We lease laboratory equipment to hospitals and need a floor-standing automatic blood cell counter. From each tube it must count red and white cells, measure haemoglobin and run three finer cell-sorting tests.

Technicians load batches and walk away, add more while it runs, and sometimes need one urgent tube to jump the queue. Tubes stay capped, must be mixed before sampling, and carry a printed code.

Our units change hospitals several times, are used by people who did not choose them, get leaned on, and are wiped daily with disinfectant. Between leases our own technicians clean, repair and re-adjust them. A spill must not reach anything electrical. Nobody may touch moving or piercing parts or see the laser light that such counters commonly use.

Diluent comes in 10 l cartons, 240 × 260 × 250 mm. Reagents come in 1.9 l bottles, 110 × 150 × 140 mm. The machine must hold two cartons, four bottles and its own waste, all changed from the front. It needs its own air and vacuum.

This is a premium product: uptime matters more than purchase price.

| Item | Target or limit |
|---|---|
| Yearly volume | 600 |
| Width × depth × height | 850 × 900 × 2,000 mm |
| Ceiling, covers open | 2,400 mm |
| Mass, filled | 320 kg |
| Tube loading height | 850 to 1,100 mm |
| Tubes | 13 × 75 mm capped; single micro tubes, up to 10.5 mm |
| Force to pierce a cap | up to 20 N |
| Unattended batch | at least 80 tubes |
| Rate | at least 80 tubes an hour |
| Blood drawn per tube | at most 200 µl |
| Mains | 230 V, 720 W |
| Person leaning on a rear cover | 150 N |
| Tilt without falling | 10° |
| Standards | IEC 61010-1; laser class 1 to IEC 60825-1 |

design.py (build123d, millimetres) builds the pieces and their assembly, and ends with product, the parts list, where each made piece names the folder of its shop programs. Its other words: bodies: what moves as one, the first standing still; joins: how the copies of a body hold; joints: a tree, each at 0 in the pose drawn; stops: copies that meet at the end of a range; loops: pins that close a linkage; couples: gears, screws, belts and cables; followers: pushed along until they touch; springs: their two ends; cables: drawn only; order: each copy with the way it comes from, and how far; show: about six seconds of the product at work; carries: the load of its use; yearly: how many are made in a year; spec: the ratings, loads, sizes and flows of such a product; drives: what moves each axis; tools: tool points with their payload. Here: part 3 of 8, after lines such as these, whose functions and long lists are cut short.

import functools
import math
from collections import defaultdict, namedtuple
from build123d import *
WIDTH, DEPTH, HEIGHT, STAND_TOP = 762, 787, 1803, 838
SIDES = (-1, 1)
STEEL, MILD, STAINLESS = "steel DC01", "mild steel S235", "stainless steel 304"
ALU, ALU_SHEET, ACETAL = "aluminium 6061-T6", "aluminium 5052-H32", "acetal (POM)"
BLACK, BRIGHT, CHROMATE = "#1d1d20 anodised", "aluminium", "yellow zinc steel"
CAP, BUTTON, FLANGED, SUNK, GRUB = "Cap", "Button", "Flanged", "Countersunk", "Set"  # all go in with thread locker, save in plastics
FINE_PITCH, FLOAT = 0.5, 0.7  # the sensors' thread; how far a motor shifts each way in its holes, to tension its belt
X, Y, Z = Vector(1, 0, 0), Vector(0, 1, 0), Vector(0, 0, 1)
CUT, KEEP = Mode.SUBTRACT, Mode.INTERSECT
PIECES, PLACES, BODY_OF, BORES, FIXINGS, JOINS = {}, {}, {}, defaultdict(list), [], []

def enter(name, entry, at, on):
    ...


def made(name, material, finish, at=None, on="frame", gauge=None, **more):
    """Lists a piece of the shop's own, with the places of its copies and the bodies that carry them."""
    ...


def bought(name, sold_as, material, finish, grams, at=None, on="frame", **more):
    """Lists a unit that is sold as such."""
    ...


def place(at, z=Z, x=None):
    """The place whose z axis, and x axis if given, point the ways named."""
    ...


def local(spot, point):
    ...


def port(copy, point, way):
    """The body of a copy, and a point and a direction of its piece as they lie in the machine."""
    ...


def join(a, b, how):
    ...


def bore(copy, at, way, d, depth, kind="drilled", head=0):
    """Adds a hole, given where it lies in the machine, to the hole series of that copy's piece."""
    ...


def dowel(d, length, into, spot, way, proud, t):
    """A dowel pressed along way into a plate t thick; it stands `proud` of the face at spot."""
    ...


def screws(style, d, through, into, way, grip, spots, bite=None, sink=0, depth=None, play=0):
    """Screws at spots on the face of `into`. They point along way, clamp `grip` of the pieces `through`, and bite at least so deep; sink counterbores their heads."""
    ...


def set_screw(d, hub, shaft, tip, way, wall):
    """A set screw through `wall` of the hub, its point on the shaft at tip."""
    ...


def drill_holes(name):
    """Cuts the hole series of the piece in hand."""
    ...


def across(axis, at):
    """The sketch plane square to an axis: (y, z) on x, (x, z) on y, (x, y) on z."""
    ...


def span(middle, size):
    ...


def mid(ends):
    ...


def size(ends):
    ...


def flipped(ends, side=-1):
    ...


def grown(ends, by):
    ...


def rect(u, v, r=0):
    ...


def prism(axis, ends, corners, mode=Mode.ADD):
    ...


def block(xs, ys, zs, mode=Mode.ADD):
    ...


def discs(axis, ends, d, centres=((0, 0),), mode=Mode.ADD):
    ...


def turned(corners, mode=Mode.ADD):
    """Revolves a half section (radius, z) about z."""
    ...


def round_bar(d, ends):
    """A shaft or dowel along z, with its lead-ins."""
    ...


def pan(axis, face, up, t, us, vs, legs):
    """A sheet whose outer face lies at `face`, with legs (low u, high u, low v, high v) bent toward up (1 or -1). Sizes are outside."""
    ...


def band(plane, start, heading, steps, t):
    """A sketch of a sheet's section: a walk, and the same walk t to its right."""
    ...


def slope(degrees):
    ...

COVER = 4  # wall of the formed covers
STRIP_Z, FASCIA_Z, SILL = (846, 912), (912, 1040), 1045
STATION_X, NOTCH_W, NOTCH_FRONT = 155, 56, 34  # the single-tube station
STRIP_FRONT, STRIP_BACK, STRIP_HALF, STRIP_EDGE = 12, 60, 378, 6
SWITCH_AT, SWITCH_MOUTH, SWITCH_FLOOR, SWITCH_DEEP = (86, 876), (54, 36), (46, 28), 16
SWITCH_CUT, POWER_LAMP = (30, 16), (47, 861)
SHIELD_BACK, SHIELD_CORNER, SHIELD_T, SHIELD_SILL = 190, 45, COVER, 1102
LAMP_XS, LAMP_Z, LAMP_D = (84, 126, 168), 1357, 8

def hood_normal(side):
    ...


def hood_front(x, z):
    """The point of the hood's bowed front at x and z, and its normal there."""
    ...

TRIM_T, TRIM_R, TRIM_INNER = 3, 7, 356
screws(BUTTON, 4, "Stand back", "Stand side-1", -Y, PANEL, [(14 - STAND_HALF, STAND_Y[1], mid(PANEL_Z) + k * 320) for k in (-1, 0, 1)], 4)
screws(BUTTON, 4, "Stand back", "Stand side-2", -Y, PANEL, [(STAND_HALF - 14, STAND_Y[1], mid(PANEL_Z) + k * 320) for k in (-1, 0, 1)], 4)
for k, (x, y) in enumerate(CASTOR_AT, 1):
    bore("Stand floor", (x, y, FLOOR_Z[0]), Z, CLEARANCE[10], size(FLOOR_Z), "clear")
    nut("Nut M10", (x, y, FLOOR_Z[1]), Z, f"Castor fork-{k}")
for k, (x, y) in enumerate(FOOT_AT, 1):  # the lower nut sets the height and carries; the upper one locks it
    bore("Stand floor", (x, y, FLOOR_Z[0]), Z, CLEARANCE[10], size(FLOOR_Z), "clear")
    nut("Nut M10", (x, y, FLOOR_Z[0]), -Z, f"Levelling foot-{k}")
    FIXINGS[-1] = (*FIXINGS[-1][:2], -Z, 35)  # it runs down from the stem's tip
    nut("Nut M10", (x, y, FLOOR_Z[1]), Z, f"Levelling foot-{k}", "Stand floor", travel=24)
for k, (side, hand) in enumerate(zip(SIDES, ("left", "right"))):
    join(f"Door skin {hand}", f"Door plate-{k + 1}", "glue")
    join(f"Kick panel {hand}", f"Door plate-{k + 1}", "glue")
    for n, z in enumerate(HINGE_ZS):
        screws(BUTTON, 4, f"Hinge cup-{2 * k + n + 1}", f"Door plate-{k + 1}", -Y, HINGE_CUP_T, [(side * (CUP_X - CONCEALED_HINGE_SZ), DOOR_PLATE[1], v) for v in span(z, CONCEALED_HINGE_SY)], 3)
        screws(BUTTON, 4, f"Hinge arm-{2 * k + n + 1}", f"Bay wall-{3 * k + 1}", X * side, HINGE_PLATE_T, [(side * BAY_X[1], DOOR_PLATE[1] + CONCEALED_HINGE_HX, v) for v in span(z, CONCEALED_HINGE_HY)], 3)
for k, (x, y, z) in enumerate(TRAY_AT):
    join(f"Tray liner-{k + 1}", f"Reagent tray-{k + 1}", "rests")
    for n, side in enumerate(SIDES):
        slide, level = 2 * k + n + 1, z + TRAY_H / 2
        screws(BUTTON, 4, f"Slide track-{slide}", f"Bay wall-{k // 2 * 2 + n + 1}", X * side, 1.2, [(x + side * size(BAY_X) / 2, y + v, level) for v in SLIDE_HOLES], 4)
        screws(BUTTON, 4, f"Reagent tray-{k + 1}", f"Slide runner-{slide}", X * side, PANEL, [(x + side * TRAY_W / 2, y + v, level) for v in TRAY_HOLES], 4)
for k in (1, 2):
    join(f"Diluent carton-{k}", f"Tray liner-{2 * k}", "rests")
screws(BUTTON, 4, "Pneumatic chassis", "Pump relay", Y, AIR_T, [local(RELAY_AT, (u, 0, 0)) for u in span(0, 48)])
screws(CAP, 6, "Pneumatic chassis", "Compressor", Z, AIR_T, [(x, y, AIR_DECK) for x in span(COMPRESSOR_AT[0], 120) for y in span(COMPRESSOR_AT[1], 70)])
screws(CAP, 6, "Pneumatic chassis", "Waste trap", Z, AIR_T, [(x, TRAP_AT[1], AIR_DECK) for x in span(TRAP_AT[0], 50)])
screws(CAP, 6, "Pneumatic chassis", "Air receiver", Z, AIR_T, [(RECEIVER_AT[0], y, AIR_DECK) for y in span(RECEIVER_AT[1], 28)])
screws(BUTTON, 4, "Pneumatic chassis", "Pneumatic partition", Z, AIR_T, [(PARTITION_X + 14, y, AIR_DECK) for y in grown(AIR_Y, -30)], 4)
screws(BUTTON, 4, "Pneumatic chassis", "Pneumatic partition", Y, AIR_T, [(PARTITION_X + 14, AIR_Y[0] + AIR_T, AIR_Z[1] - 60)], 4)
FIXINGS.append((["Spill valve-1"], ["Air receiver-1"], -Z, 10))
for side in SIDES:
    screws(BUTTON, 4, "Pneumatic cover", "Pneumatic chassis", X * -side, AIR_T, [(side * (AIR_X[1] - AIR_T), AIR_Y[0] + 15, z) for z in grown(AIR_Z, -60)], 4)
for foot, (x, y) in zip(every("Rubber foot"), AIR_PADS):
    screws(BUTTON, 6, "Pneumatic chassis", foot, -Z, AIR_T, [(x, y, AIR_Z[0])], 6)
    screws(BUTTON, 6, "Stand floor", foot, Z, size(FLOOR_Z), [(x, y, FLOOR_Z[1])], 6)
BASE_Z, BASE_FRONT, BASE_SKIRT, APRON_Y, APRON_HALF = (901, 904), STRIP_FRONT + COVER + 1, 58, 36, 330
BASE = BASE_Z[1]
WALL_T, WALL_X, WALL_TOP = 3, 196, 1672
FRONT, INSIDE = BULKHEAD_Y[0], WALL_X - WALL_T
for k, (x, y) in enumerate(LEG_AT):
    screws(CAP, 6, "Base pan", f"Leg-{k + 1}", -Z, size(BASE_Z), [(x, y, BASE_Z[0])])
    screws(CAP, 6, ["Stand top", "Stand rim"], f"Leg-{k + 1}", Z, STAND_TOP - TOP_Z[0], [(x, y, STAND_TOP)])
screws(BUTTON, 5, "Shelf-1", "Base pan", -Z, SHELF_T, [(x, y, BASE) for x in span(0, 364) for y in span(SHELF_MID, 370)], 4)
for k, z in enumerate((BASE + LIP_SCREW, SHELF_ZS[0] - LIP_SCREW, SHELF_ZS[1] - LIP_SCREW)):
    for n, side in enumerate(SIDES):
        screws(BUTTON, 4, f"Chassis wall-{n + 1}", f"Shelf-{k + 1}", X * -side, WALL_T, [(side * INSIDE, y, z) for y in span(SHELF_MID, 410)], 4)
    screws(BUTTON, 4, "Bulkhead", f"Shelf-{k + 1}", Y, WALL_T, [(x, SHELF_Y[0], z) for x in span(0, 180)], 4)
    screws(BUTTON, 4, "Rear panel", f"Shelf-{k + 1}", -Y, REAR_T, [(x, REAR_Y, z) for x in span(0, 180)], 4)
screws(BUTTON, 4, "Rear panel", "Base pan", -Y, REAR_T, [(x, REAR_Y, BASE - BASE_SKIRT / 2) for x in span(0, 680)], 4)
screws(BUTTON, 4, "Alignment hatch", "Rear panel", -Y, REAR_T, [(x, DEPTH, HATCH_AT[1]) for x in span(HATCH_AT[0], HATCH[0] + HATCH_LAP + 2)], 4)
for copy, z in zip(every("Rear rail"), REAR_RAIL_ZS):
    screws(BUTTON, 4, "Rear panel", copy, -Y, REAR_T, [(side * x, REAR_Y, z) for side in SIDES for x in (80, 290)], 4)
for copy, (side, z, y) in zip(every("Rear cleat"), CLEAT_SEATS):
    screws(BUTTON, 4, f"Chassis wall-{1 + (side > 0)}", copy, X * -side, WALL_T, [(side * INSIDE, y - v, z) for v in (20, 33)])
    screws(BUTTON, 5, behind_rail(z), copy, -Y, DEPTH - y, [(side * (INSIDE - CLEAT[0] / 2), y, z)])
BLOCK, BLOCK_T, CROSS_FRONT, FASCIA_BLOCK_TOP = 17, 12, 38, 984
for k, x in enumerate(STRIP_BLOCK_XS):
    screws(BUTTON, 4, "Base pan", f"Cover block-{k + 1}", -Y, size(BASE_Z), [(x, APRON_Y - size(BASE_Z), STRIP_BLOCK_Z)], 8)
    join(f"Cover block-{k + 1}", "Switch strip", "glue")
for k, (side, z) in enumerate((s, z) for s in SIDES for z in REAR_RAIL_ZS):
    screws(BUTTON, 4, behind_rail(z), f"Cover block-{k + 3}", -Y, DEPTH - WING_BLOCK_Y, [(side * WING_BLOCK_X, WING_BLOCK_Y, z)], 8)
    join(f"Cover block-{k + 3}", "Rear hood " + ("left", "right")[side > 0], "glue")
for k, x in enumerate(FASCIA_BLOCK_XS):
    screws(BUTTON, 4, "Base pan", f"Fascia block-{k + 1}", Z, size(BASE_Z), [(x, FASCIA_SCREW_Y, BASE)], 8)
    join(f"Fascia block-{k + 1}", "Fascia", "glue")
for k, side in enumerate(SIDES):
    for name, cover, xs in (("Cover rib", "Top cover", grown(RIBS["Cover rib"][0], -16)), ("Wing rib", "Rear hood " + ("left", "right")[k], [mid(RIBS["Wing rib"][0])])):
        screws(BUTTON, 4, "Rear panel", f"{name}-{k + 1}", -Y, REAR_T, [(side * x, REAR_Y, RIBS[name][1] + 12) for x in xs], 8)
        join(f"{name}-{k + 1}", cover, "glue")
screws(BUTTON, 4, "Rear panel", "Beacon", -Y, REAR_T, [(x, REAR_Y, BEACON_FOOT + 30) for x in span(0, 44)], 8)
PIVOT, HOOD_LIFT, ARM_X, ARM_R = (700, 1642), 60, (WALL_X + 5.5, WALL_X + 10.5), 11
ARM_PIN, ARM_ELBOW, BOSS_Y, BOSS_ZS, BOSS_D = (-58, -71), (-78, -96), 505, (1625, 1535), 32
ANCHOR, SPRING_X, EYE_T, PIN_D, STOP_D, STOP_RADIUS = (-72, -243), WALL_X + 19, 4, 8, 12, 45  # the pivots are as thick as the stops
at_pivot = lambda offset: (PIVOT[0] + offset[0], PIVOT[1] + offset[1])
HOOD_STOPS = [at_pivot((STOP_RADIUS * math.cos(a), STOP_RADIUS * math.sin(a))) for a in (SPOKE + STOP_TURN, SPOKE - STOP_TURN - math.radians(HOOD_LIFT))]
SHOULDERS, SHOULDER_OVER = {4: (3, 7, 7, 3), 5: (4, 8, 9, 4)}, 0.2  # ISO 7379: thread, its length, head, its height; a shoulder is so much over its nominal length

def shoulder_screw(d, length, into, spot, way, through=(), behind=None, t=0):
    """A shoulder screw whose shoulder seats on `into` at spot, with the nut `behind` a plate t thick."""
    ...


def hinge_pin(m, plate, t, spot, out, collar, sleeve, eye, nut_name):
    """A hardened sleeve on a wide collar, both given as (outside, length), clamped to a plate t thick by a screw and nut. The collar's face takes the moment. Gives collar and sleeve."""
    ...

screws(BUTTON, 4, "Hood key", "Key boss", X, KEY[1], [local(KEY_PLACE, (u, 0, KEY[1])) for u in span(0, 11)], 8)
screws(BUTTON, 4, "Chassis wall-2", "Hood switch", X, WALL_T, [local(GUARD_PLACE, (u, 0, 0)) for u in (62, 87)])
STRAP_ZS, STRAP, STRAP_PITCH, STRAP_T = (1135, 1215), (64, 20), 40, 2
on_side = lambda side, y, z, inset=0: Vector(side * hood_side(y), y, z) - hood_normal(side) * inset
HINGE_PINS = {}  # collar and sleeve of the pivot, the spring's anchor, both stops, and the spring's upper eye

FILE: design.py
for k, side in enumerate(SIDES):
    wall, arm, way = f"Chassis wall-{k + 1}", f"Hood arm-{k + 1}", X * -side
    pivot, *ends = [hinge_pin(8, wall, WALL_T, (side * WALL_X, *at), -way, (22, 5), (STOP_D, 6), arm, "Nut M8") for at in (PIVOT, *HOOD_STOPS)]
    HINGE_PINS[side] = [pivot, hinge_pin(5, wall, WALL_T, (side * WALL_X, *at_pivot(ANCHOR)), -way, (22, 16), (PIN_D, 6), f"Gas spring rod-{k + 1}", "Nut M5"), *ends,
                        hinge_pin(5, arm, size(ARM_X), (side * ARM_X[1], *at_pivot(ARM_PIN)), -way, (16, 6), (PIN_D, 5), f"Gas spring tube-{k + 1}", "Thin nut M5")]
    for n, z in enumerate(BOSS_ZS):
        screws(BUTTON, 5, arm, f"Hood boss-{2 * k + n + 1}", -way, size(ARM_X), [(side * ARM_X[1], BOSS_Y, z)], 10)
        join(f"Hood boss-{2 * k + n + 1}", "Front hood", "glue")
    for n, z in enumerate(STRAP_ZS):
        for cover, along in (("Shield", -1), ("Front hood", 1)):
            spot = on_side(side, SHIELD_BACK, z, COVER) + hood_normal(side).cross(Z) * (-side * along * STRAP_PITCH / 2)
            screws(BUTTON, 4, cover, f"Shield strap-{2 * k + n + 1}", -hood_normal(side), COVER, [spot], 2)

# ---------------------------------------------------------------- lamps and the power switch


def lamp():
    """An 8 mm snap-in panel lamp for a wall of COVER."""
    with BuildPart() as body:
        turned([(0, 2.6), (3, 2.2), (5, 0.8), (5, 0.05), (LAMP_D / 2 - 0.1, 0.05), (LAMP_D / 2 - 0.1, -COVER - 0.05), (LAMP_D / 2 + 0.35, -COVER - 0.05), (3.5, -COVER - 4), (3.5, -13), (0, -13)])
    return body.part


LAMP_SPOTS = [hood_front(x, LAMP_Z) for x in LAMP_XS]


@bought("Green lamp", "8 mm snap-in LED panel lamp, green, 24 V 20 mA", "PC", "#1f9a5a plastic", 3, [place(*LAMP_SPOTS[0], Z.cross(LAMP_SPOTS[0][1]))], "hood")
def make_green_lamp():
    return lamp()


@bought("Amber lamp", "8 mm snap-in LED panel lamp, amber, 24 V 20 mA", "PC", "#c9a227 plastic", 3, [place(*LAMP_SPOTS[1], Z.cross(LAMP_SPOTS[1][1]))], "hood")
def make_amber_lamp():
    return lamp()


@bought("Red lamp", "8 mm snap-in LED panel lamp, red, 24 V 20 mA", "PC", "#a01c1c plastic", 3, [place(*LAMP_SPOTS[2], Z.cross(LAMP_SPOTS[2][1]))], "hood")
def make_red_lamp():
    return lamp()


@bought("Blue lamp", "8 mm snap-in LED panel lamp, blue, 24 V 20 mA", "PC", "#2440c8 plastic", 3, [place((POWER_LAMP[0], STRIP_FRONT, POWER_LAMP[1]), -Y)])
def make_blue_lamp():
    return lamp()


@bought("Standby switch", "snap-in rocker switch 30 x 16, 24 V 3 A", "PA6", "black plastic", 9, [place((SWITCH_AT[0], STRIP_FRONT + SWITCH_DEEP, SWITCH_AT[1]), -Y)])
def make_standby_switch():
    with BuildPart() as switch:
        prism("z", (0, 3), rect(span(0, SWITCH_FLOOR[0] - 2), span(0, SWITCH_FLOOR[1] - 4), 3))
        prism("y", span(0, 16), [(-17, 3), (17, 3), (17, 8), (0, 5), (-17, 4)])
        prism("z", (-18, 0), rect(span(0, SWITCH_CUT[0] - 0.2), span(0, SWITCH_CUT[1] - 0.2), 2.2))
        prism("y", span(0, 5), [(-15.5, -COVER - 0.1), (15.5, -COVER - 0.1), (14, -12), (-14, -12)])
    return switch.part


for colour, (spot, normal) in zip(("Green", "Amber", "Red"), LAMP_SPOTS):
    bore("Front hood", spot + normal, -normal, LAMP_D, COVER + 2)
    join(f"{colour} lamp", "Front hood", "snap")
bore("Switch strip", (POWER_LAMP[0], STRIP_FRONT, POWER_LAMP[1]), Y, LAMP_D, COVER + 1)
join("Blue lamp", "Switch strip", "snap")
join("Standby switch", "Switch strip", "snap")


# ================================================================ motors, belts and rails, as sold

NEMA, NEMA_L, NEMA_PITCH, NEMA_PILOT, SHAFT_D, SHAFT_L = 42.3, 40, 31, 22, 5, 20  # NEMA 17
STEPPER = "NEMA stepper motor 17, 42 x 40, D shaft 5, 0.42 N m, 1.7 A"
PULLEY_TEETH, PULLEY_R, BELT_W, BELT_T, BELT_PLANE = 20, 6.11, 6, 0.65, 5.5  # 2 mm pitch; the belt's middle lies BELT_PLANE off the mounting face
PITCH_R = PULLEY_TEETH / math.pi
BELT_BACK, CLAMP_T, CLAMP_REACH, CLAMP_PITCH, CLAMP_L = PULLEY_R + BELT_T, 3, 6.5, 9, 20
BELT_PITCH, TOOTH_GAP = 2, (1.2, 0.8)  # a clamp's grooves take the belt's teeth: width and depth
BELT_PINCH = 0.15  # a clamp squeezes its belt so far before its heel seats
MOUNT_T = 5  # of every plate that carries a motor
RAIL_W, RAIL_H, RAIL_TOP, BLOCK_L, BLOCK_W, BLOCK_HOLES, STOP_HEAD = 9, 6.5, 10, 29, 20, (10, 15), 5.5  # miniature rail 9
ROD_D, BUSH_D, BUSH_SHORT, BUSH_LONG = 12, 21, 30, 57
corners_of = lambda pitch, u=0, v=0: [(a, b) for a in span(u, pitch) for b in span(v, pitch)]


def motor_case(side, length, pilot, through):
    """A stepper's case: its face on z = 0, its socket toward -y."""
    with BuildPart() as case:
        block(span(0, side), span(0, side), (-length, 0))
        chamfer(case.edges().filter_by(Axis.Z), 0.1 * side)
        discs("z", (0, 2), pilot)
        block(span(0, 14), (-side / 2 - 4, 0), (1 - length, 7 - length))
        discs("z", (-length, 2), through + 0.06, mode=CUT)
    return case.part


def rotor(low, high=SHAFT_L):
    with BuildPart() as shaft:
        turned([(0, low), (SHAFT_D / 2, low), (SHAFT_D / 2, high - 0.3), (SHAFT_D / 2 - 0.3, high), (0, high)])
        block((2, 3), span(0, SHAFT_D), (5, high), CUT)
    return shaft.part


def mount_motor(motor, spot, plate, style=CAP, pitch=NEMA_PITCH, pilot=NEMA_PILOT, t=MOUNT_T, sink=0):
    """Under flanged heads the holes are wide, and the motor shifts to tension its belt."""
    way, play = local(spot, Z) - spot.position, FLOAT * (style == FLANGED)
    bore(plate, spot.position, way, pilot + (2 * play or 0.2), t + sink, "clear")
    screws(style, 3, plate, motor, -way, t, [local(spot, (u, v, 0)) for u, v in corners_of(pitch)], 3, sink, 4.5, play)


def toothed(teeth, hub, bore_d):
    """A flanged pulley for the 2 mm belt, its first flange on z = 0."""
    r = teeth / math.pi - 0.254
    with BuildPart() as pulley:
        with BuildSketch(Plane.XY.offset(1)):
            Circle(r)
            with PolarLocations(r - 0.2, teeth):
                Circle(0.56, mode=CUT)
        extrude(amount=BELT_W + 1)
        for zs in ((0, 1), (BELT_W + 2, BELT_W + 3)):
            discs("z", zs, 2 * r + 3.8)
        if hub:
            discs("z", (BELT_W + 3, BELT_W + 3 + hub), 15)
        discs("z", (0, 20), bore_d, mode=CUT)
    return pulley.part


def belt(centres, far=PULLEY_R):
    """A belt round a small pulley at the origin and another on +x. Its teeth, and the gap under the clamp where an open belt's ends meet, are left off"""
    a = math.asin((far - PULLEY_R) / centres)
    with BuildPart() as loop:
        for grow, mode in ((BELT_T, Mode.ADD), (0, CUT)):
            near, wide = PULLEY_R + grow, far + grow
            p, q = (-near * math.sin(a), near * math.cos(a)), (centres - wide * math.sin(a), wide * math.cos(a))
            with BuildSketch(Plane.XY.offset(-BELT_W / 2)) as run:
                with BuildLine():
                    Line(p, q)
                    ThreePointArc(q, (centres + wide, 0), (q[0], -q[1]))
                    Line((q[0], -q[1]), (p[0], -p[1]))
                    ThreePointArc((p[0], -p[1]), (-near, 0), p)
                make_face()
            extrude(run.sketch, amount=BELT_W, dir=Z, mode=mode)
    return loop.part


def rail(name, length):
    with BuildPart() as piece:
        block((0, length), span(0, RAIL_W), (0, RAIL_H))
        discs("x", (0, length), 1.8, [(y, 4.6) for y in span(0, RAIL_W)], CUT)
        drill_holes(name)
    return piece.part


def rail_block(name):
    with BuildPart() as piece:
        block(span(0, BLOCK_L), span(0, BLOCK_W), (2, RAIL_TOP))
        block(span(0, BLOCK_L), span(0, RAIL_W + 0.06), (0, RAIL_H + 0.03), CUT)
        discs("x", span(0, BLOCK_L), 1.74, [(y, 4.6) for y in span(0, RAIL_W)])
        drill_holes(name)
    return piece.part


def fix_rail(name, into, spot, holes, stops=()):
    """Screws a rail down at `holes` along it, on its pitch of 20; the unused ones are left off. At `stops` it is drilled for screws whose heads end the block's travel"""
    down = spot.position - local(spot, Z)
    screws(CAP, 3, name, into, down, 3, [local(spot, (u, 0, 0)) for u in holes], sink=RAIL_H - 3)
    if stops:
        screws(CAP, 3, name, into, down, RAIL_H, [local(spot, (u, 0, 0)) for u in stops])
    return FIXINGS[-1][0]


def fix_to_block(pieces, name, spot, grip, style=BUTTON, holes=None):
    spots = holes or [(u, v) for u in span(0, BLOCK_HOLES[0]) for v in span(0, BLOCK_HOLES[1])]
    screws(style, 3, pieces, name, spot.position - local(spot, Z), grip, [local(spot, (u, v, RAIL_TOP)) for u, v in spots], 3, depth=3.6)


# ================================================================ cassette transport

DECK_Z, DECK_HALF, DECK_Y, DECK_NOTCH = (987.5, 990), 370, (32, 660), (225, FRONT - 2)
DECK = DECK_Z[1]
LANE_X, LANE_W, BUFFER_T, BUFFER_TOP = 297, 118, 5, SILL - TRIM_T  # each buffer lies clear of the hood's side
LANE_F, LANE_E, LANE_D, MIX_Y, MIX_X, READ_X = 86.5, 115.5, 146.5, 185.5, -102, 44
CASSETTE, CASSETTE_BODY, TUBE_PITCH, GLIDE_T = (116, 22, 86), (108, 18.6), 22, 0.5
CASSETTE_Z, CASSETTE_DRAFT, KEY_RIB = DECK + GLIDE_T, 0.6, (5, 4)
CASSETTE_FRONT = 0.2 - CASSETTE[1] / 2
POCKET_Y = CASSETTE_FRONT + CASSETTE_BODY[1] / 2  # the tubes stand in front of the cassette's middle
END_X, END_Y, CROSS_YS, CROSS_Z = (358, 368), DECK_Y, ((CROSS_FRONT, CROSS_FRONT + 6), (FRONT - 8, FRONT - 2)), (DECK_Z[0] - 50, DECK_Z[0])
ROD_YS, ROD_Z, ROD_NOTCH, ROD_CLAMP = (105, 250), 940, 46, (40, 8)
OUTER, INNER = (LANE_X + LANE_W / 2, LANE_X + LANE_W / 2 + BUFFER_T), (LANE_X - LANE_W / 2 - BUFFER_T, LANE_X - LANE_W / 2)
KICK_Y, KICK_TRAVEL, FINGER_Z, KICK_SPRING = (127, 135), 25, (961, 973), (6, 60)  # the output pusher


def end_plate(name):
    xs = flipped(END_X, -1 if "left" in name else 1)
    with BuildPart() as plate:
        prism("x", xs, rect(END_Y, (BASE, DECK_Z[0])))
        for y in ROD_YS:
            prism("x", xs, rect(span(y, ROD_NOTCH), (BASE - 10, ROD_Z - ROD_D / 2 + 0.5), 3), CUT)
            prism("x", xs, rect(span(y, ROD_D + 0.1), (BASE, ROD_Z + ROD_D / 2), ROD_D / 2), CUT)
        if "left" in name:
            prism("x", xs, rect((KICK_Y[0], KICK_Y[1] + KICK_TRAVEL), grown(FINGER_Z, 2), 1), CUT)
            block(xs, (KICK_Y[1], KICK_Y[1] + KICK_SPRING[1]), span(mid(FINGER_Z), KICK_SPRING[0] + 0.6), CUT)
        drill_holes(name)
    return plate.part


@made("End plate left", ALU, BRIGHT)
def make_end_plate_left():
    return end_plate("End plate left")


@made("End plate right", ALU, BRIGHT)
def make_end_plate_right():
    return end_plate("End plate right")


END_PLATES = ("End plate left", "End plate right")


@made("Cross rail", ALU, BRIGHT, [Pos(0, mid(ys), 0) for ys in CROSS_YS])
def make_cross_rail():
    with BuildPart() as bar:
        block((-END_X[0], END_X[0]), span(0, size(CROSS_YS[0])), CROSS_Z)
        drill_holes("Cross rail")
    return bar.part


@made("Deck", ALU_SHEET, "#8f7b6a paint")
def make_deck():
    x, y = DECK_NOTCH
    with BuildPart() as deck:
        prism("z", DECK_Z, [(-DECK_HALF, DECK_Y[0]), (DECK_HALF, DECK_Y[0]), (DECK_HALF, DECK_Y[1]), (x, DECK_Y[1]), (x, y, 4), (-x, y, 4), (-x, DECK_Y[1]), (-DECK_HALF, DECK_Y[1])])
        drill_holes("Deck")
    return deck.part


def under_deck(piece, spots, bite=5, d=3):
    """Countersunk from below, so that the magnets pass."""
    screws(SUNK, d, "Deck", piece, Z, size(DECK_Z), [(x, y, DECK) for x, y in spots], bite)


@made("Truck rod", "hardened shaft steel", "chrome", [place((0, y, ROD_Z), X) for y in ROD_YS])
def make_truck_rod():
    return round_bar(ROD_D, (-END_X[1], END_X[1]))


@made("Rod clamp", ALU, BRIGHT, [Pos(s * mid(END_X), y, ROD_Z - ROD_D / 2) for s in SIDES for y in ROD_YS])
def make_rod_clamp():
    with BuildPart() as clamp:
        block(span(0, size(END_X)), span(0, ROD_CLAMP[0]), (-ROD_CLAMP[1], 0))
        drill_holes("Rod clamp")
    return clamp.part


for k, (side, plate) in enumerate(zip(SIDES, END_PLATES)):
    screws(CAP, 5, "Base pan", plate, Z, size(BASE_Z), [(side * mid(END_X), y, BASE) for y in (62, 330, 620)])
    screws(SUNK, 3, "Deck", plate, -Z, size(DECK_Z), [(side * (END_X[1] - 3.3), y, DECK_Z[0]) for y in (90, 260, 420, 570)], 5)
    for n, ys in enumerate(CROSS_YS):
        screws(CAP, 3, plate, f"Cross rail-{n + 1}", X * -side, size(END_X), [(side * END_X[0], mid(ys), z) for z in (CROSS_Z[0] + 8, CROSS_Z[1] - 16)], 6)
    for n, y in enumerate(ROD_YS):
        screws(CAP, 4, f"Rod clamp-{2 * k + n + 1}", plate, Z, ROD_CLAMP[1] + 0.5, [(side * mid(END_X), v, ROD_Z - ROD_D / 2 + 0.5) for v in span(y, 26)], 7)
        join(f"Truck rod-{n + 1}", f"Rod clamp-{2 * k + n + 1}", "clamp")
screws(SUNK, 2.5, "Deck", "Cross rail-2", -Z, size(DECK_Z), [(x, mid(CROSS_YS[1]) - 0.4, DECK_Z[0]) for x in (-190, -20, 90)], 5)
LANE_WALL_Y, LANE_WALL_TOP, LANE_WALL_GAP = LANE_F - CASSETTE[1] / 2 - 0.5, 1028, (span(STATION_X, 60), (1003, 1040))


@made("Lane wall", ALU_SHEET, BLACK)
def make_lane_wall():
    """Closes the front of the lanes."""
    with BuildPart() as wall:
        pan("y", LANE_WALL_Y, -1, 1.5, (-END_X[0], END_X[0]), (DECK, LANE_WALL_TOP), (0, 0, LANE_WALL_Y - CROSS_YS[0][0] + 4, 18))
        block(LANE_WALL_GAP[0], (LANE_WALL_Y - 25, LANE_WALL_Y), LANE_WALL_GAP[1], CUT)
        drill_holes("Lane wall")
    return wall.part


screws(BUTTON, 3, ["Lane wall", "Deck"], "Cross rail-1", -Z, 1.5 + size(DECK_Z), [(x, mid(CROSS_YS[0]), DECK_Z[0]) for x in (-330, -110, 110, 330)], 6)
GUIDE, GUIDE_TAB, GUIDE_PITCH = (CASSETTE[0], 6, 16), (14, 32), 76
beside_lane = lambda lane, side: lane + side * (CASSETTE[1] / 2 + 0.5 + GUIDE[1] / 2)
GUIDE_AT = [(LANE_X, beside_lane(LANE_D, -1)), (LANE_X, beside_lane(LANE_E, -1)), (-LANE_X, beside_lane(LANE_E, -1)), (READ_X, beside_lane(LANE_D, 1))]  # the output pusher's arm is the fifth


@made("Lane guide", ACETAL, "black plastic", [Pos(x, y, DECK) for x, y in GUIDE_AT])
def make_lane_guide():
    (l, w, h), (tab, top) = GUIDE, GUIDE_TAB
    with BuildPart() as guide:
        prism("z", (0, top), [(-l / 2, -1), (12 - l / 2, -w / 2), (l / 2 - 12, -w / 2), (l / 2, -1), (l / 2, 1), (l / 2 - 12, w / 2), (12 - l / 2, w / 2), (-l / 2, 1)])
        for side in SIDES:
            block(flipped((tab / 2, l), side), span(0, w), (h, top), CUT)
        drill_holes("Lane guide")
    return guide.part


for k, (x, y) in enumerate(GUIDE_AT):
    under_deck(f"Lane guide-{k + 1}", [(u, y) for u in span(x, GUIDE_PITCH)], 7)

# ---------------------------------------------------------------- magnet truck under the deck

TRUCK_REACH, TRUCK_Y = LANE_X + 5, (LANE_F, LANE_F + 110)
CARRIAGE_W, CARRIAGE_Z, EAR_X0 = 24, (925, 955), READ_X - 12
X_BELT_Z, X_MOUNT_Y, X_MOTOR, X_IDLER = 927, (172, 172 + MOUNT_T), -335.5, 342
Y_BELT_Z, Y_IDLER, Y_MOTOR = CARRIAGE_Z[1] + RAIL_TOP - BELT_BACK, 57, 287
X_BELT_Y = X_MOUNT_Y[0] - BELT_PLANE
Y_RAIL = place((READ_X, TRUCK_Y[0] - BLOCK_L / 2 - 7, CARRIAGE_Z[1]), Z, Y)
Y_RAIL_L, Y_BLOCK = size(TRUCK_Y) + BLOCK_L + 14, place((READ_X, LANE_D, CARRIAGE_Z[1]), Z, Y)
MAGNET_PLATE_Z, MAGNET_X, MAGNET_PITCH, MAGNET, YOKE = (CARRIAGE_Z[1] + RAIL_TOP, CARRIAGE_Z[1] + RAIL_TOP + 5), 40, 18, (12, 12), (30, 18, 4)


@made("Truck carriage", ALU, BRIGHT, on="carriage")
def make_truck_carriage():
    (low, high), xs = CARRIAGE_Z, span(READ_X, CARRIAGE_W)
    notch, ear, neck = (X_BELT_Y - 7, X_BELT_Y + 14), span(Y_BELT_Z, NEMA + 1.7), Y_MOTOR - NEMA / 2 - FLOAT - 1
    with BuildPart() as carriage:
        prism("x", xs, [(Y_IDLER - 7, Y_BELT_Z + 5.7), (Y_IDLER - 7, high - 8), (ROD_YS[0] - 20, low), (notch[0] - 5, low), (notch[0] - 5, X_BELT_Z + BELT_BACK, 5.2),
                        (notch[1] + 5, X_BELT_Z + BELT_BACK, 5.2), (notch[1] + 5, low), (neck - 3, low), (neck + 8, ear[0], 6), (Y_MOTOR + NEMA / 2, ear[0]),
                        (Y_MOTOR + NEMA / 2, ear[1]), (neck, ear[1]), (neck - 8, high, 6), (Y_IDLER + 6, high, 5.2), (Y_IDLER + 1, Y_BELT_Z + 5.7)])
        block((xs[0] + MOUNT_T, xs[1]), (neck, DEPTH), (low, DECK), CUT)
        drill_holes("Truck carriage")
    return carriage.part


X_MOTOR_AT, Y_MOTOR_AT = place((X_MOTOR, X_MOUNT_Y[1], X_BELT_Z), -Y, -X), place((EAR_X0 + MOUNT_T, Y_MOTOR, Y_BELT_Z), -X, -Y)


@made("Motor plate", ALU, BRIGHT)
def make_motor_plate():
    with BuildPart() as plate:
        block((-END_X[0], X_MOTOR + NEMA / 2), X_MOUNT_Y, span(X_BELT_Z, 43))
        drill_holes("Motor plate")
    return plate.part


@made("Idler plate", ALU, BRIGHT)
def make_idler_plate():
    with BuildPart() as plate:
        block((X_IDLER - 8, END_X[0]), X_MOUNT_Y, span(X_BELT_Z, 30))
        drill_holes("Idler plate")
    return plate.part


for side, plate, end in zip(SIDES, ("Motor plate", "Idler plate"), END_PLATES):
    screws(CAP, 2.5, end, plate, X * -side, size(END_X), [(side * END_X[0], mid(X_MOUNT_Y), z) for z in span(X_BELT_Z, 18)], 4)


@bought("Truck rail", "profile rail and carriage miniature 9, 153 long", "bearing steel", "ground steel", 58, [Y_RAIL], "carriage")
def make_truck_rail():
    return rail("Truck rail", Y_RAIL_L)


@bought("Truck block", "profile rail and carriage miniature 9, 153 long", "bearing steel", "ground steel", 16, [Y_BLOCK], "truck")
def make_truck_block():
    return rail_block("Truck block")


@made("Magnet plate", ALU, BRIGHT, on="truck")
def make_magnet_plate():
    with BuildPart() as plate:
        prism("z", MAGNET_PLATE_Z, rect(span(READ_X, 2 * MAGNET_X + YOKE[0]), span(LANE_D, BLOCK_W), 2))
        drill_holes("Magnet plate")
    return plate.part

@made("Magnet yoke", MILD, "zinc steel", [Pos(READ_X + s * MAGNET_X, LANE_D, MAGNET_PLATE_Z[1]) for s in SIDES], "truck")
def make_magnet_yoke():
    with BuildPart() as yoke:
        block(span(0, YOKE[0]), span(0, YOKE[1]), (0, YOKE[2]))
        drill_holes("Magnet yoke")
    return yoke.part


@enter("Magnet", {"bought": "MAGNET 12x12"}, [Pos(x, LANE_D, MAGNET_PLATE_Z[1] + YOKE[2]) for s in SIDES for x in span(READ_X + s * MAGNET_X, MAGNET_PITCH)], "truck")
def make_magnet():
    with BuildPart() as magnet:
        discs("z", (0, MAGNET[1]), MAGNET[0])
    return magnet.part


Y_STOPS = fix_rail("Truck rail", "Truck carriage", Y_RAIL, (15, 55, 135), (7 - STOP_HEAD / 2, Y_RAIL_L - 7 + STOP_HEAD / 2))
fix_to_block("Magnet plate", "Truck block", Y_BLOCK, size(MAGNET_PLATE_Z))
for k, side in enumerate(SIDES):
    screws(BUTTON, 3, "Magnet plate", f"Magnet yoke-{k + 1}", Z, size(MAGNET_PLATE_Z), [(x, LANE_D, MAGNET_PLATE_Z[1]) for x in span(READ_X + side * MAGNET_X, MAGNET_PITCH)], 3)
    for n in (1, 2):
        join(f"Magnet-{2 * k + n}", f"Magnet yoke-{k + 1}", "glue")

# ---------------------------------------------------------------- buffers and their pushers

FEED_FACE, FEED_TRAVEL, END_WALL_Y, NOSE_Y, NOSE_FLARE = 584, 427, 579, 159, 60
FEED_Z, FEED_IDLER, FEED_MOTOR, FEED_END = mid((DECK, BUFFER_TOP)), 174, 683, 706
FEED_FACES = ((OUTER[1], X), (INNER[0], -X))  # the faces that carry the two belts
# A pusher and its pawl are drawn in (u, v): u outward from that face, v rearward from the pawl's pivot.
PAWL_PIVOT, PAWL_TIP, PAWL_TAIL, PAWL_T, PAWL_PIN, PAWL_FOLD = 10, (-13, -30), ((7, 13), 14), 4, 4, 17
PAWL_Y, PAWL_Z, PAWL_SPRING = FEED_FACE - PAWL_TIP[1], DECK + 13.5, (3, 10, 10.5)  # the spring's diameter, fitted length and v
SLIDER_U, SLIDER_V, SLIDER_Z, SLIDER_TONGUE, CLAMP_V = (0.3, 16), (-5, 36), (DECK + 1, FEED_Z - BELT_BACK), (7.5, 5), 26  # the tongue's front, and its height
FEED_ROD, FEED_ROD_D, ROD_FOOT, ROD_SEAT = (4.6, DECK + 5.5), 5, (9, 14, 11), 6.5
FEED_STOPS = (PAWL_Y + SLIDER_V[0] - FEED_TRAVEL, PAWL_Y + SLIDER_V[1])  # the faces of the rods' feet
FEED_SLOT = ((NOSE_Y + 3.5, FEED_STOPS[1] + 1), span(PAWL_Z, SLIDER_TONGUE[1] + 0.4))
KICK_RAIL, KICK_BLOCK = place((-OUTER[1], 121, 1027), -X, Y), place((-OUTER[1], mid(KICK_Y) + BLOCK_HOLES[0] / 2, 1027), -X, Y)
FINGER_TIP = 4 - TRUCK_REACH - MAGNET_X - YOKE[0] / 2  # reached only at the end of the truck's travel
KICK_BAR_Z, KICK_SPINE = (DECK + 2, DECK + 21), (-OUTER[1] - RAIL_TOP - 5, -OUTER[1] - RAIL_TOP)


def buffer_wall(name, xs, ys, slot=False):
    with BuildPart() as wall:
        prism("x", xs, [(ys[0], DECK), (ys[1], DECK), (ys[1], BUFFER_TOP), (ys[0], BUFFER_TOP, 3)])
        if slot:
            block(xs, *FEED_SLOT, CUT)
        if name == "Output wall outer":
            prism("x", xs, rect((ys[0] - 10, KICK_Y[1] + KICK_TRAVEL + 3), (DECK - 10, KICK_BAR_Z[1] + 2), 2), CUT)
        drill_holes(name)
    return wall.part


@made("Input wall outer", ALU, BLACK)
def make_input_wall_outer():
    return buffer_wall("Input wall outer", OUTER, (LANE_D - 11, FEED_END), True)


@made("Input wall inner", ALU, BLACK)
def make_input_wall_inner():
    return buffer_wall("Input wall inner", INNER, (NOSE_Y, FEED_END), True)


@made("Output wall outer", ALU, BLACK)
def make_output_wall_outer():
    return buffer_wall("Output wall outer", flipped(OUTER), (120, END_WALL_Y + 2 * BUFFER_T))


@made("Output wall inner", ALU, BLACK)
def make_output_wall_inner():
    """Its nose is flared, and takes a cassette that trails the truck by 5 mm."""
    (lane, back), end = flipped(INNER), END_WALL_Y + 2 * BUFFER_T
    with BuildPart() as wall:
        prism("z", (DECK, BUFFER_TOP), [(back, NOSE_Y), (back, end), (lane, end), (lane, NOSE_Y + BUFFER_T * slope(NOSE_FLARE))])
        drill_holes("Output wall inner")
    return wall.part


@made("Buffer end", ALU, BLACK, [Pos(s * LANE_X, END_WALL_Y, DECK) for s in SIDES])
def make_buffer_end():
    """The pawls go home through its notches."""
    with BuildPart() as end:
        block(span(0, LANE_W), (0, BUFFER_T), (0, BUFFER_TOP - DECK))
        for side in SIDES:
            block(flipped((LANE_W / 2 + BUFFER_T + PAWL_TIP[0] - 1, LANE_W), side), (0, BUFFER_T), [z - DECK for z in FEED_SLOT[1]], CUT)
        drill_holes("Buffer end")
    return end.part


@made("Key rib", ALU, BLACK)
def make_key_rib():
    """A cassette that is set down the wrong way round stands on it."""
    with BuildPart() as bar:
        block((OUTER[0] - KEY_RIB[0], OUTER[0]), (NOSE_Y, END_WALL_Y - 1), (DECK, DECK + KEY_RIB[1]))
        drill_holes("Key rib")
    return bar.part


@made("Drive lid", ALU_SHEET, BLACK)
def make_drive_lid():
    with BuildPart() as lid:
        prism("z", (BUFFER_TOP, BUFFER_TOP + 1.5), rect((INNER[0] - 2, TRIM_INNER - 0.5), (END_WALL_Y, FEED_END), 2))
        drill_holes("Drive lid")
    return lid.part


for k, (side, buffer, hand) in enumerate(zip(SIDES, ("Output", "Input"), ("left", "right"))):
    for xs, wall, face in ((OUTER, "outer", 0), (INNER, "inner", 1)):
        under_deck(f"{buffer} wall {wall}", [(side * mid(xs), y) for y in (200, 380, 560, 645)[:3 + k]], d=2.5)
        screws(SUNK, 2.5, f"{buffer} wall {wall}", f"Buffer end-{k + 1}", X * side * (1 if face else -1), BUFFER_T, [(side * xs[face], END_WALL_Y + BUFFER_T / 2, z) for z in span(FEED_Z, 38)], 5)
    screws(BUTTON, 2.5, f"Side trim {hand}", f"{buffer} wall outer", -Z, TRIM_T, [(side * mid(OUTER), y, BUFFER_TOP) for y in (215, 385, 555)], 5)
screws(BUTTON, 2.5, "Drive lid", "Input wall inner", -Z, 1.5, [(mid(INNER), END_WALL_Y + 40, BUFFER_TOP)])
screws(BUTTON, 2.5, "Drive lid", "Buffer end-2", -Z, 1.5, [(LANE_X + 40, END_WALL_Y + BUFFER_T / 2, BUFFER_TOP)])
under_deck("Key rib", [(OUTER[0] - KEY_RIB[0] / 2, y) for y in (180, 365, 545)], 3, 2.5)
PUSHERS, PUSHER_BODIES, PAWL_BODIES = ("Input pusher", "Input pusher inner"), ("input pusher", "inner pusher"), ("outer pawl", "inner pawl")
beside_wall = lambda k, u, v, z: Vector(FEED_FACES[k][0], PAWL_Y + v, z) + FEED_FACES[k][1] * u
PAWL_SEAT, PAWL_REST = PAWL_Z - PAWL_T / 2 - SHOULDER_OVER / 2, 3  # the pawl lies on that face, and folds until its tail meets that u


def slider(name, side):
    """It runs on its rod; the tongue in the wall's slot keeps it upright."""
    (inside, outside), (front, back), ((_, stop), tail) = SLIDER_U, SLIDER_V, PAWL_TAIL
    handed = lambda corners: [(side * c[0], *c[1:]) for c in corners]
    with BuildPart() as piece:
        prism("z", (SLIDER_Z[0], PAWL_SEAT), handed(rect(SLIDER_U, SLIDER_V)))
        prism("z", (PAWL_SEAT, SLIDER_Z[1]), handed([(inside, SLIDER_TONGUE[0]), (PAWL_REST, SLIDER_TONGUE[0]), (PAWL_REST, tail + 3, 2.2), (stop, tail + 3, 2.2), (stop, SLIDER_TONGUE[0]), (outside, SLIDER_TONGUE[0]), (outside, back), (inside, back)]))
        prism("z", span(PAWL_Z, SLIDER_TONGUE[1]), handed(rect((inside - BUFFER_T, inside), (SLIDER_TONGUE[0], back))))
        drill_holes(name)
    return piece.part


@made("Input pusher", ACETAL, "black plastic", [Pos(beside_wall(0, 0, 0, 0))], PUSHER_BODIES[0])
def make_input_pusher():
    return slider("Input pusher", 1)


@made("Input pusher inner", ACETAL, "black plastic", [Pos(beside_wall(1, 0, 0, 0))], PUSHER_BODIES[1])
def make_input_pusher_inner():
    return slider("Input pusher inner", -1)


@made("Feed pawl", STAINLESS, "stainless steel", [place(beside_wall(k, 0, 0, PAWL_Z), Z * out.X, out) for k, (_, out) in enumerate(FEED_FACES)], PAWL_BODIES)
def make_feed_pawl():
    """Going forward it pushes, with its tail on the slider. Going back it folds into the wall past a cassette that was set down behind it."""
    (u, v), ((near, far), tail), zs = PAWL_TIP, PAWL_TAIL, span(0, PAWL_T)
    with BuildPart() as pawl:
        prism("z", zs, [(u, v, 1), (u + 3, v), (far, -2), (far, tail), (near, tail), (near, 5), (u, v + 3, 3)])
        discs("z", zs, 10, [(PAWL_PIVOT, 0)])
        drill_holes("Feed pawl")
    return pawl.part


PAWL_SPRING_PLACES = [place(beside_wall(k, PAWL_TAIL[0][0] - PAWL_SPRING[1], PAWL_SPRING[2], PAWL_Z), out) for k, (_, out) in enumerate(FEED_FACES)]


def coil(outside, wire, length):
    with BuildPart() as spring:
        turned(rect((outside / 2 - wire, outside / 2), (0, length)))
    return spring.part


@made("Pawl spring", STAINLESS, "stainless steel", PAWL_SPRING_PLACES, PUSHER_BODIES)
def make_pawl_spring():
    return coil(PAWL_SPRING[0], 0.3, PAWL_SPRING[1])


on_rod = lambda k, y: beside_wall(k, FEED_ROD[0], y - PAWL_Y, FEED_ROD[1])


@made("Feed rod", "hardened shaft steel", "chrome", [place(on_rod(k, mid(FEED_STOPS)), Y) for k in (0, 1)])
def make_feed_rod():
    return round_bar(FEED_ROD_D, span(0, size(FEED_STOPS) + 2 * ROD_SEAT - 0.4))


@made("Rod foot", ALU, BLACK, [place(on_rod(k, y), Y * s, out) for k, (_, out) in enumerate(FEED_FACES) for s, y in zip(SIDES, FEED_STOPS)])
def make_rod_foot():
    with BuildPart() as foot:
        block((-FEED_ROD[0], ROD_FOOT[0] - FEED_ROD[0]), span(0, ROD_FOOT[2]), (0, ROD_FOOT[1]))
        drill_holes("Rod foot")
    return foot.part


for k, ((_, out), wall) in enumerate(zip(FEED_FACES, ("outer", "inner"))):
    bore(PUSHERS[k], on_rod(k, FEED_STOPS[1]), -Y, FEED_ROD_D + 0.1, size(SLIDER_V))
    bore(PUSHERS[k], beside_wall(k, SLIDER_U[1], PAWL_SPRING[2], PAWL_Z), -out, PAWL_SPRING[0] + 0.2, SLIDER_U[1] - PAWL_TAIL[0][0] + PAWL_SPRING[1], "blind")
    shoulder_screw(PAWL_PIN, PAWL_T, PUSHERS[k], beside_wall(k, PAWL_PIVOT, 0, PAWL_SEAT), -Z, [f"Feed pawl-{k + 1}"], t=PAWL_SEAT - SLIDER_Z[0])
    for n, (side, y) in enumerate(zip(SIDES, FEED_STOPS)):
        foot = f"Rod foot-{2 * k + n + 1}"
        bore(foot, on_rod(k, y), Y * side, FEED_ROD_D, ROD_SEAT, "reamed")
        screws(BUTTON, 3, foot, f"Input wall {wall}", -out, ROD_FOOT[0], [beside_wall(k, 0, y + side * (ROD_FOOT[1] - 3) - PAWL_Y, FEED_ROD[1])])
bore("Feed pawl", *port("Feed pawl", (PAWL_PIVOT, 0, PAWL_T / 2), -Z)[1:], PAWL_PIN + 0.1, PAWL_T)
FEED_MOTOR_AT, COUPLING_X = place((OUTER[0], FEED_MOTOR, FEED_Z), X, Z), (OUTER[0] - NEMA_L - 26, OUTER[0] - NEMA_L - 2)
TWIN_STEPPER = "NEMA stepper motor 17, 42 x 40, double D shaft 5, 0.42 N m, 1.7 A"


@bought("Feed motor", TWIN_STEPPER, "laminated steel", "black paint", 275, [FEED_MOTOR_AT])
def make_feed_motor():
    with BuildPart() as case:
        add(motor_case(NEMA, NEMA_L, NEMA_PILOT, SHAFT_D))
        drill_holes("Feed motor")
    return case.part


@bought("Feed motor shaft", TWIN_STEPPER, "stainless steel", "ground steel", 12, [FEED_MOTOR_AT], "feed shaft")
def make_feed_motor_shaft():
    return rotor(-NEMA_L - 13.5)


@made("Cross shaft", "hardened shaft steel", "ground steel", [place((INNER[1], FEED_MOTOR, FEED_Z), -X, Z)], "feed shaft")
def make_cross_shaft():
    return round_bar(SHAFT_D, (INNER[1] - mid(COUPLING_X) + 0.5, SHAFT_L))


@bought("Coupling", "rigid shaft coupling 5 to 5, 14 x 24", "aluminium", BRIGHT, 9, [place((COUPLING_X[0], FEED_MOTOR, FEED_Z), X, Z)], "feed shaft")
def make_coupling():
    with BuildPart() as sleeve:
        turned(rect((SHAFT_D / 2, 7), (0, size(COUPLING_X))))
        drill_holes("Coupling")
    return sleeve.part


@bought("Output rail", "profile rail and carriage miniature 9, 58 long", "bearing steel", "ground steel", 22, [KICK_RAIL])
def make_output_rail():
    return rail("Output rail", 58)


@bought("Output block", "profile rail and carriage miniature 9, 58 long", "bearing steel", "ground steel", 16, [KICK_BLOCK], "output pusher")
def make_output_block():
    return rail_block("Output block")


@made("Output pusher", "aluminium 7075-T6", BLACK, on="output pusher")
def make_output_pusher():
    """The upper arm moves the stack; the truck's magnet plate strikes the lower one."""
    (back, inner), top = KICK_SPINE, KICK_BLOCK.position.Z + 13
    with BuildPart() as pusher:
        prism("y", KICK_Y, [(back, FINGER_Z[0], 2), (FINGER_TIP, FINGER_Z[0], 2), (FINGER_TIP, FINGER_Z[1], 2), (inner, FINGER_Z[1]), (inner, KICK_BAR_Z[0]),
                            (-INNER[1] - 4, KICK_BAR_Z[0], 2), (-INNER[1] - 4, KICK_BAR_Z[1], 2), (inner, KICK_BAR_Z[1]), (inner, top), (back, top)])
        drill_holes("Output pusher")
    return pusher.part


KICK_SEAT = place((-mid(END_X), KICK_Y[1], mid(FINGER_Z)), Y)


@enter("Spring pin", {"bought": "ISO2338 4x36"}, [KICK_SEAT * Pos(0, 0, -6)], "output pusher")
def make_spring_pin():
    with BuildPart() as pin:
        discs("z", (0, 36), 4)
    return pin.part


@made("Return spring", "stainless steel 304", "stainless steel", [KICK_SEAT], "output pusher")
def make_return_spring():
    return coil(KICK_SPRING[0], 0.5, KICK_SPRING[1])


bore("Output pusher", KICK_SEAT.position, -Y, 4, size(KICK_Y), "reamed")
join("Spring pin", "Output pusher", "press")
fix_rail("Output rail", "Output wall outer", KICK_RAIL, (34, 54))
fix_to_block("Output pusher", "Output block", KICK_BLOCK, size(KICK_SPINE), SUNK, [(-BLOCK_HOLES[0] / 2, v) for v in span(0, BLOCK_HOLES[1])])

# ---------------------------------------------------------------- mixer

MIX_PLATE_Y = (MIX_Y + CASSETTE[1] / 2 + 0.3, MIX_Y + CASSETTE[1] / 2 + 6.3)
MIX_AXIS, MIX_MOTOR, MIX_TILT, MIX_TEETH = (MIX_PLATE_Y[1] + 14, DECK + 70), (MIX_PLATE_Y[1] + 36, DECK + 27), 135, 60
CHEEK_XS, HUB = (MIX_X - 56, MIX_X + 38), 16
HUB_X = (CHEEK_XS[0] + MOUNT_T + 1, CHEEK_XS[1] - 1)
TONGUE_Z, TONGUE, TONGUE_LIP, TONGUE_PLAY = DECK + 40, (80, 8, 12, 2.4), 0.6, 0.5  # length, width at the root and at the face, height of the flanks
LAND, LAND_X, TONGUE_SHIFT = 14, 1.5 * TUBE_PITCH, TUBE_PITCH / 2
MIX_HALF, MIX_LUG, CATCH_Z, STOP_PIN, MIX_EYE = 57, (66, DECK + 19), DECK + 11, 4, (51, DECK + 39.5)  # the lugs carry an end stop and a detent; a sensor looks through the eye
PLUNGER, BALL_D, BALL_OUT, BALL_STROKE, SOLE_R = (8, 9), 6.5, 1.7, 1.9, 3
MIX_MOTOR_AT, BIG_PULLEY_AT = place((CHEEK_XS[0] + MOUNT_T, *MIX_MOTOR), -X, -Z), place((CHEEK_XS[0] - 1, *MIX_AXIS), -X, -Z)


@made("Mixer cheek", ALU, BLACK, [Pos(x, 0, 0) for x in CHEEK_XS])
def make_mixer_cheek():
    (y, z), back = MIX_AXIS, MIX_MOTOR[0] + NEMA / 2 + 1
    with BuildPart() as cheek:
        prism("x", (0, MOUNT_T), [(y - 12.5, DECK), (back, DECK), (back, MIX_MOTOR[1] + NEMA / 2 + 1, 3), (y + 39.5, MIX_MOTOR[1] + NEMA / 2 + 1, 4), (y + 8.8, z + 8.8), (y - 12.5, z)])
        discs("x", (0, MOUNT_T), 25, [MIX_AXIS])
        drill_holes("Mixer cheek")
    return cheek.part


DRIP_COVER_T, DRIP_COVER_Y, DRIP_COVER_TOP, DRIP_COVER_FOOT = 3, (MIX_PLATE_Y[1] + 2.2, 284), DECK + 53, 11


@made("Drip cover", ALU_SHEET, BLACK)
def make_drip_cover():
    """Roof and dam for the mixer's motor, as the tubes tip over it. It is bedded in sealant on the deck and between the cheeks."""
    t, (front, back) = DRIP_COVER_T, DRIP_COVER_Y
    bend = (2 * t, -90)
    steps = [DRIP_COVER_FOOT - 2 * t, bend, DRIP_COVER_TOP - DECK - 4 * t, bend, back - front - 4 * t, bend, 4]
    with BuildPart() as cover:
        extrude(band(across("x", CHEEK_XS[0] + MOUNT_T + 0.5), (front + DRIP_COVER_FOOT, DECK), 180, steps, t), amount=size(CHEEK_XS) - MOUNT_T - 1, dir=X)
        drill_holes("Drip cover")
    return cover.part


under_deck("Drip cover", [(x, DRIP_COVER_Y[0] + 8) for x in span(mid(CHEEK_XS) + MOUNT_T / 2, 60)], 3, 2.5)


@made("Mixer shaft", "hardened shaft steel", "ground steel", [place((CHEEK_XS[0], *MIX_AXIS), X, Z)], "mixer")
def make_mixer_shaft():
    return round_bar(SHAFT_D, (-15, size(CHEEK_XS) + MOUNT_T + 1))


@made("Mixer hub", ALU, BLACK, on="mixer")
def make_mixer_hub():
    with BuildPart() as hub:
        block(HUB_X, (MIX_PLATE_Y[1], MIX_AXIS[0] + HUB / 2), span(MIX_AXIS[1], HUB))
        drill_holes("Mixer hub")
    return hub.part


@made("Mixer plate", ALU, BLACK, on="mixer")
def make_mixer_plate():
    right = [(MIX_LUG[0], DECK + 3, 4), (*MIX_LUG, 3), (MIX_HALF, MIX_LUG[1], 3), (MIX_HALF, DECK + 84, 4)]
    with BuildPart() as plate:
        prism("y", MIX_PLATE_Y, [(MIX_X + c[0], *c[1:]) for c in right] + [(MIX_X - c[0], *c[1:]) for c in right[::-1]])
        drill_holes("Mixer plate")
    return plate.part


TONGUE_EDGE = [(-LAND_X - LAND / 2, TONGUE[2] / 2), (LAND / 2 - LAND_X - 4, TONGUE[2] / 2), (LAND / 2 - LAND_X, TONGUE[1] / 2, 2.2), (LAND_X - LAND / 2 - 2, TONGUE[1] / 2, 2.2),
               (LAND_X - LAND / 2, TONGUE[2] / 2), (LAND_X + LAND / 2 - 4, TONGUE[2] / 2), (LAND_X + LAND / 2, TONGUE[1] / 2)]  # each land has a lead-in at its right end
TONGUE_FACE = [(MIX_X + c[0], TONGUE_Z + side * c[1], *c[2:]) for side in SIDES for c in TONGUE_EDGE[::side]]


@made("Mixer tongue", "aluminium 6063-T6", BLACK, on="mixer")
def make_mixer_tongue(relieved=True):
    """Only its two lands are dovetails. The truck brings a cassette up half a pitch to the right, where its ribs pass beside them, and then shifts it home."""
    (length, root, face, high), y = TONGUE, MIX_PLATE_Y[0]
    upper = [(y, root / 2), (y - high, face / 2), (y - high - TONGUE_LIP, face / 2)]
    with BuildPart() as tongue:
        prism("x", span(MIX_X, length), [(u, TONGUE_Z + v) for u, v in upper] + [(u, TONGUE_Z - v) for u, v in upper[::-1]])
        if relieved:
            prism("y", (y - 2 * high, y), TONGUE_FACE, KEEP)
        drill_holes("Mixer tongue")
    return tongue.part


# At home the cassette's sole lies against a dowel, and a sprung ball stands behind its other corner. It holds with 1.4 N; the truck presses it in as it brings the cassette up, and draws that off with 7.
DETENT = "press-in ball plunger 8 x 9, ball 6.5, stroke 1.9, extra light spring 1.2 to 2 N"
BALL_Y, CORNER_R = MIX_PLATE_Y[0] - BALL_OUT + BALL_D / 2, SOLE_R - (CATCH_Z - CASSETTE_Z) * slope(CASSETTE_DRAFT)
DETENT_AT = place((MIX_X + CASSETTE[0] / 2 - SOLE_R + math.sqrt((CORNER_R + BALL_D / 2) ** 2 - (BALL_Y - MIX_Y - CASSETTE[1] / 2 + SOLE_R) ** 2), MIX_PLATE_Y[0], CATCH_Z), Y)


@bought("Detent body", DETENT, "stainless steel", "stainless steel", 1.2, [DETENT_AT], "mixer")
def make_detent_body():
    with BuildPart() as body:
        turned([(BALL_D / 2 - 0.3, 0), (PLUNGER[0] / 2 + 0.01, 0), (PLUNGER[0] / 2 + 0.01, PLUNGER[1] - 0.5), (PLUNGER[0] / 2 - 0.5, PLUNGER[1]), (0, PLUNGER[1]), (0, PLUNGER[1] - 0.5), (BALL_D / 2 + 0.03, PLUNGER[1] - 0.5), (BALL_D / 2 + 0.03, 0.5)])
    return body.part


@bought("Detent ball", DETENT, "stainless steel", "stainless steel", 1.1, [DETENT_AT], "detent ball")
def make_detent_ball():
    with BuildPart() as ball:
        with Locations((0, 0, BALL_D / 2 - BALL_OUT)):
            Sphere(BALL_D / 2)
    return ball.part


bore("Mixer plate", (DETENT_AT.position.X, MIX_PLATE_Y[0], CATCH_Z), Y, PLUNGER[0], size(MIX_PLATE_Y), "reamed")
join("Detent body", "Mixer plate", "press")
dowel(STOP_PIN, 12, "Mixer plate", (MIX_X - CASSETTE[0] / 2 - STOP_PIN / 2 + 0.1, MIX_PLATE_Y[0], CATCH_Z), Y, 6, size(MIX_PLATE_Y))
bore("Mixer plate", (MIX_X + MIX_EYE[0], MIX_PLATE_Y[0], MIX_EYE[1]), Y, 8, size(MIX_PLATE_Y), "clear")
for k, x in enumerate(CHEEK_XS):
    under_deck(f"Mixer cheek-{k + 1}", [(x + MOUNT_T / 2, y) for y in (MIX_AXIS[0] - 3, MIX_MOTOR[0] + 7)], d=2.5)
for x, way in zip(HUB_X, (X, -X)):
    bore("Mixer hub", (x, *MIX_AXIS), way, SHAFT_D, size(HUB_X) / 2 + 3, "reamed")
screws(SUNK, 4, "Mixer plate", "Mixer hub", Y, size(MIX_PLATE_Y), [(x, MIX_PLATE_Y[1], MIX_AXIS[1]) for x in span(MIX_X - 8, 60)], 6)
screws(SUNK, 3, "Mixer tongue", "Mixer plate", Y, TONGUE[3] + TONGUE_LIP, [(x, MIX_PLATE_Y[0], TONGUE_Z) for x in span(MIX_X - 1, 2 * LAND_X)])
for x in span(mid(HUB_X), 30):
    set_screw(4, "Mixer hub", "Mixer shaft", (x, MIX_AXIS[0], MIX_AXIS[1] + SHAFT_D / 2), -Z, (HUB - SHAFT_D) / 2)

BEARING_PLACES = [place((x, *MIX_AXIS), X) for x in CHEEK_XS] + [place((INNER[0], FEED_MOTOR, FEED_Z), X)]
BEARING = (SHAFT_D, 8.5, 16, 5)  # bore, shoulder, outside, width


@enter("Bearing inner ring", {"bought": "BEARING 625"}, BEARING_PLACES, ("mixer", "mixer", "feed shaft"))
def make_bearing_inner_ring():
    with BuildPart() as ring:
        turned(rect((BEARING[0] / 2 + 0.011, BEARING[1] / 2), (0, BEARING[3])))
    return ring.part


@enter("Bearing outer ring", {"bought": "BEARING 625"}, BEARING_PLACES, "frame")
def make_bearing_outer_ring():
    with BuildPart() as ring:
        turned(rect((BEARING[1] / 2 + 0.03, BEARING[2] / 2 + 0.003), (0, BEARING[3])))
    return ring.part
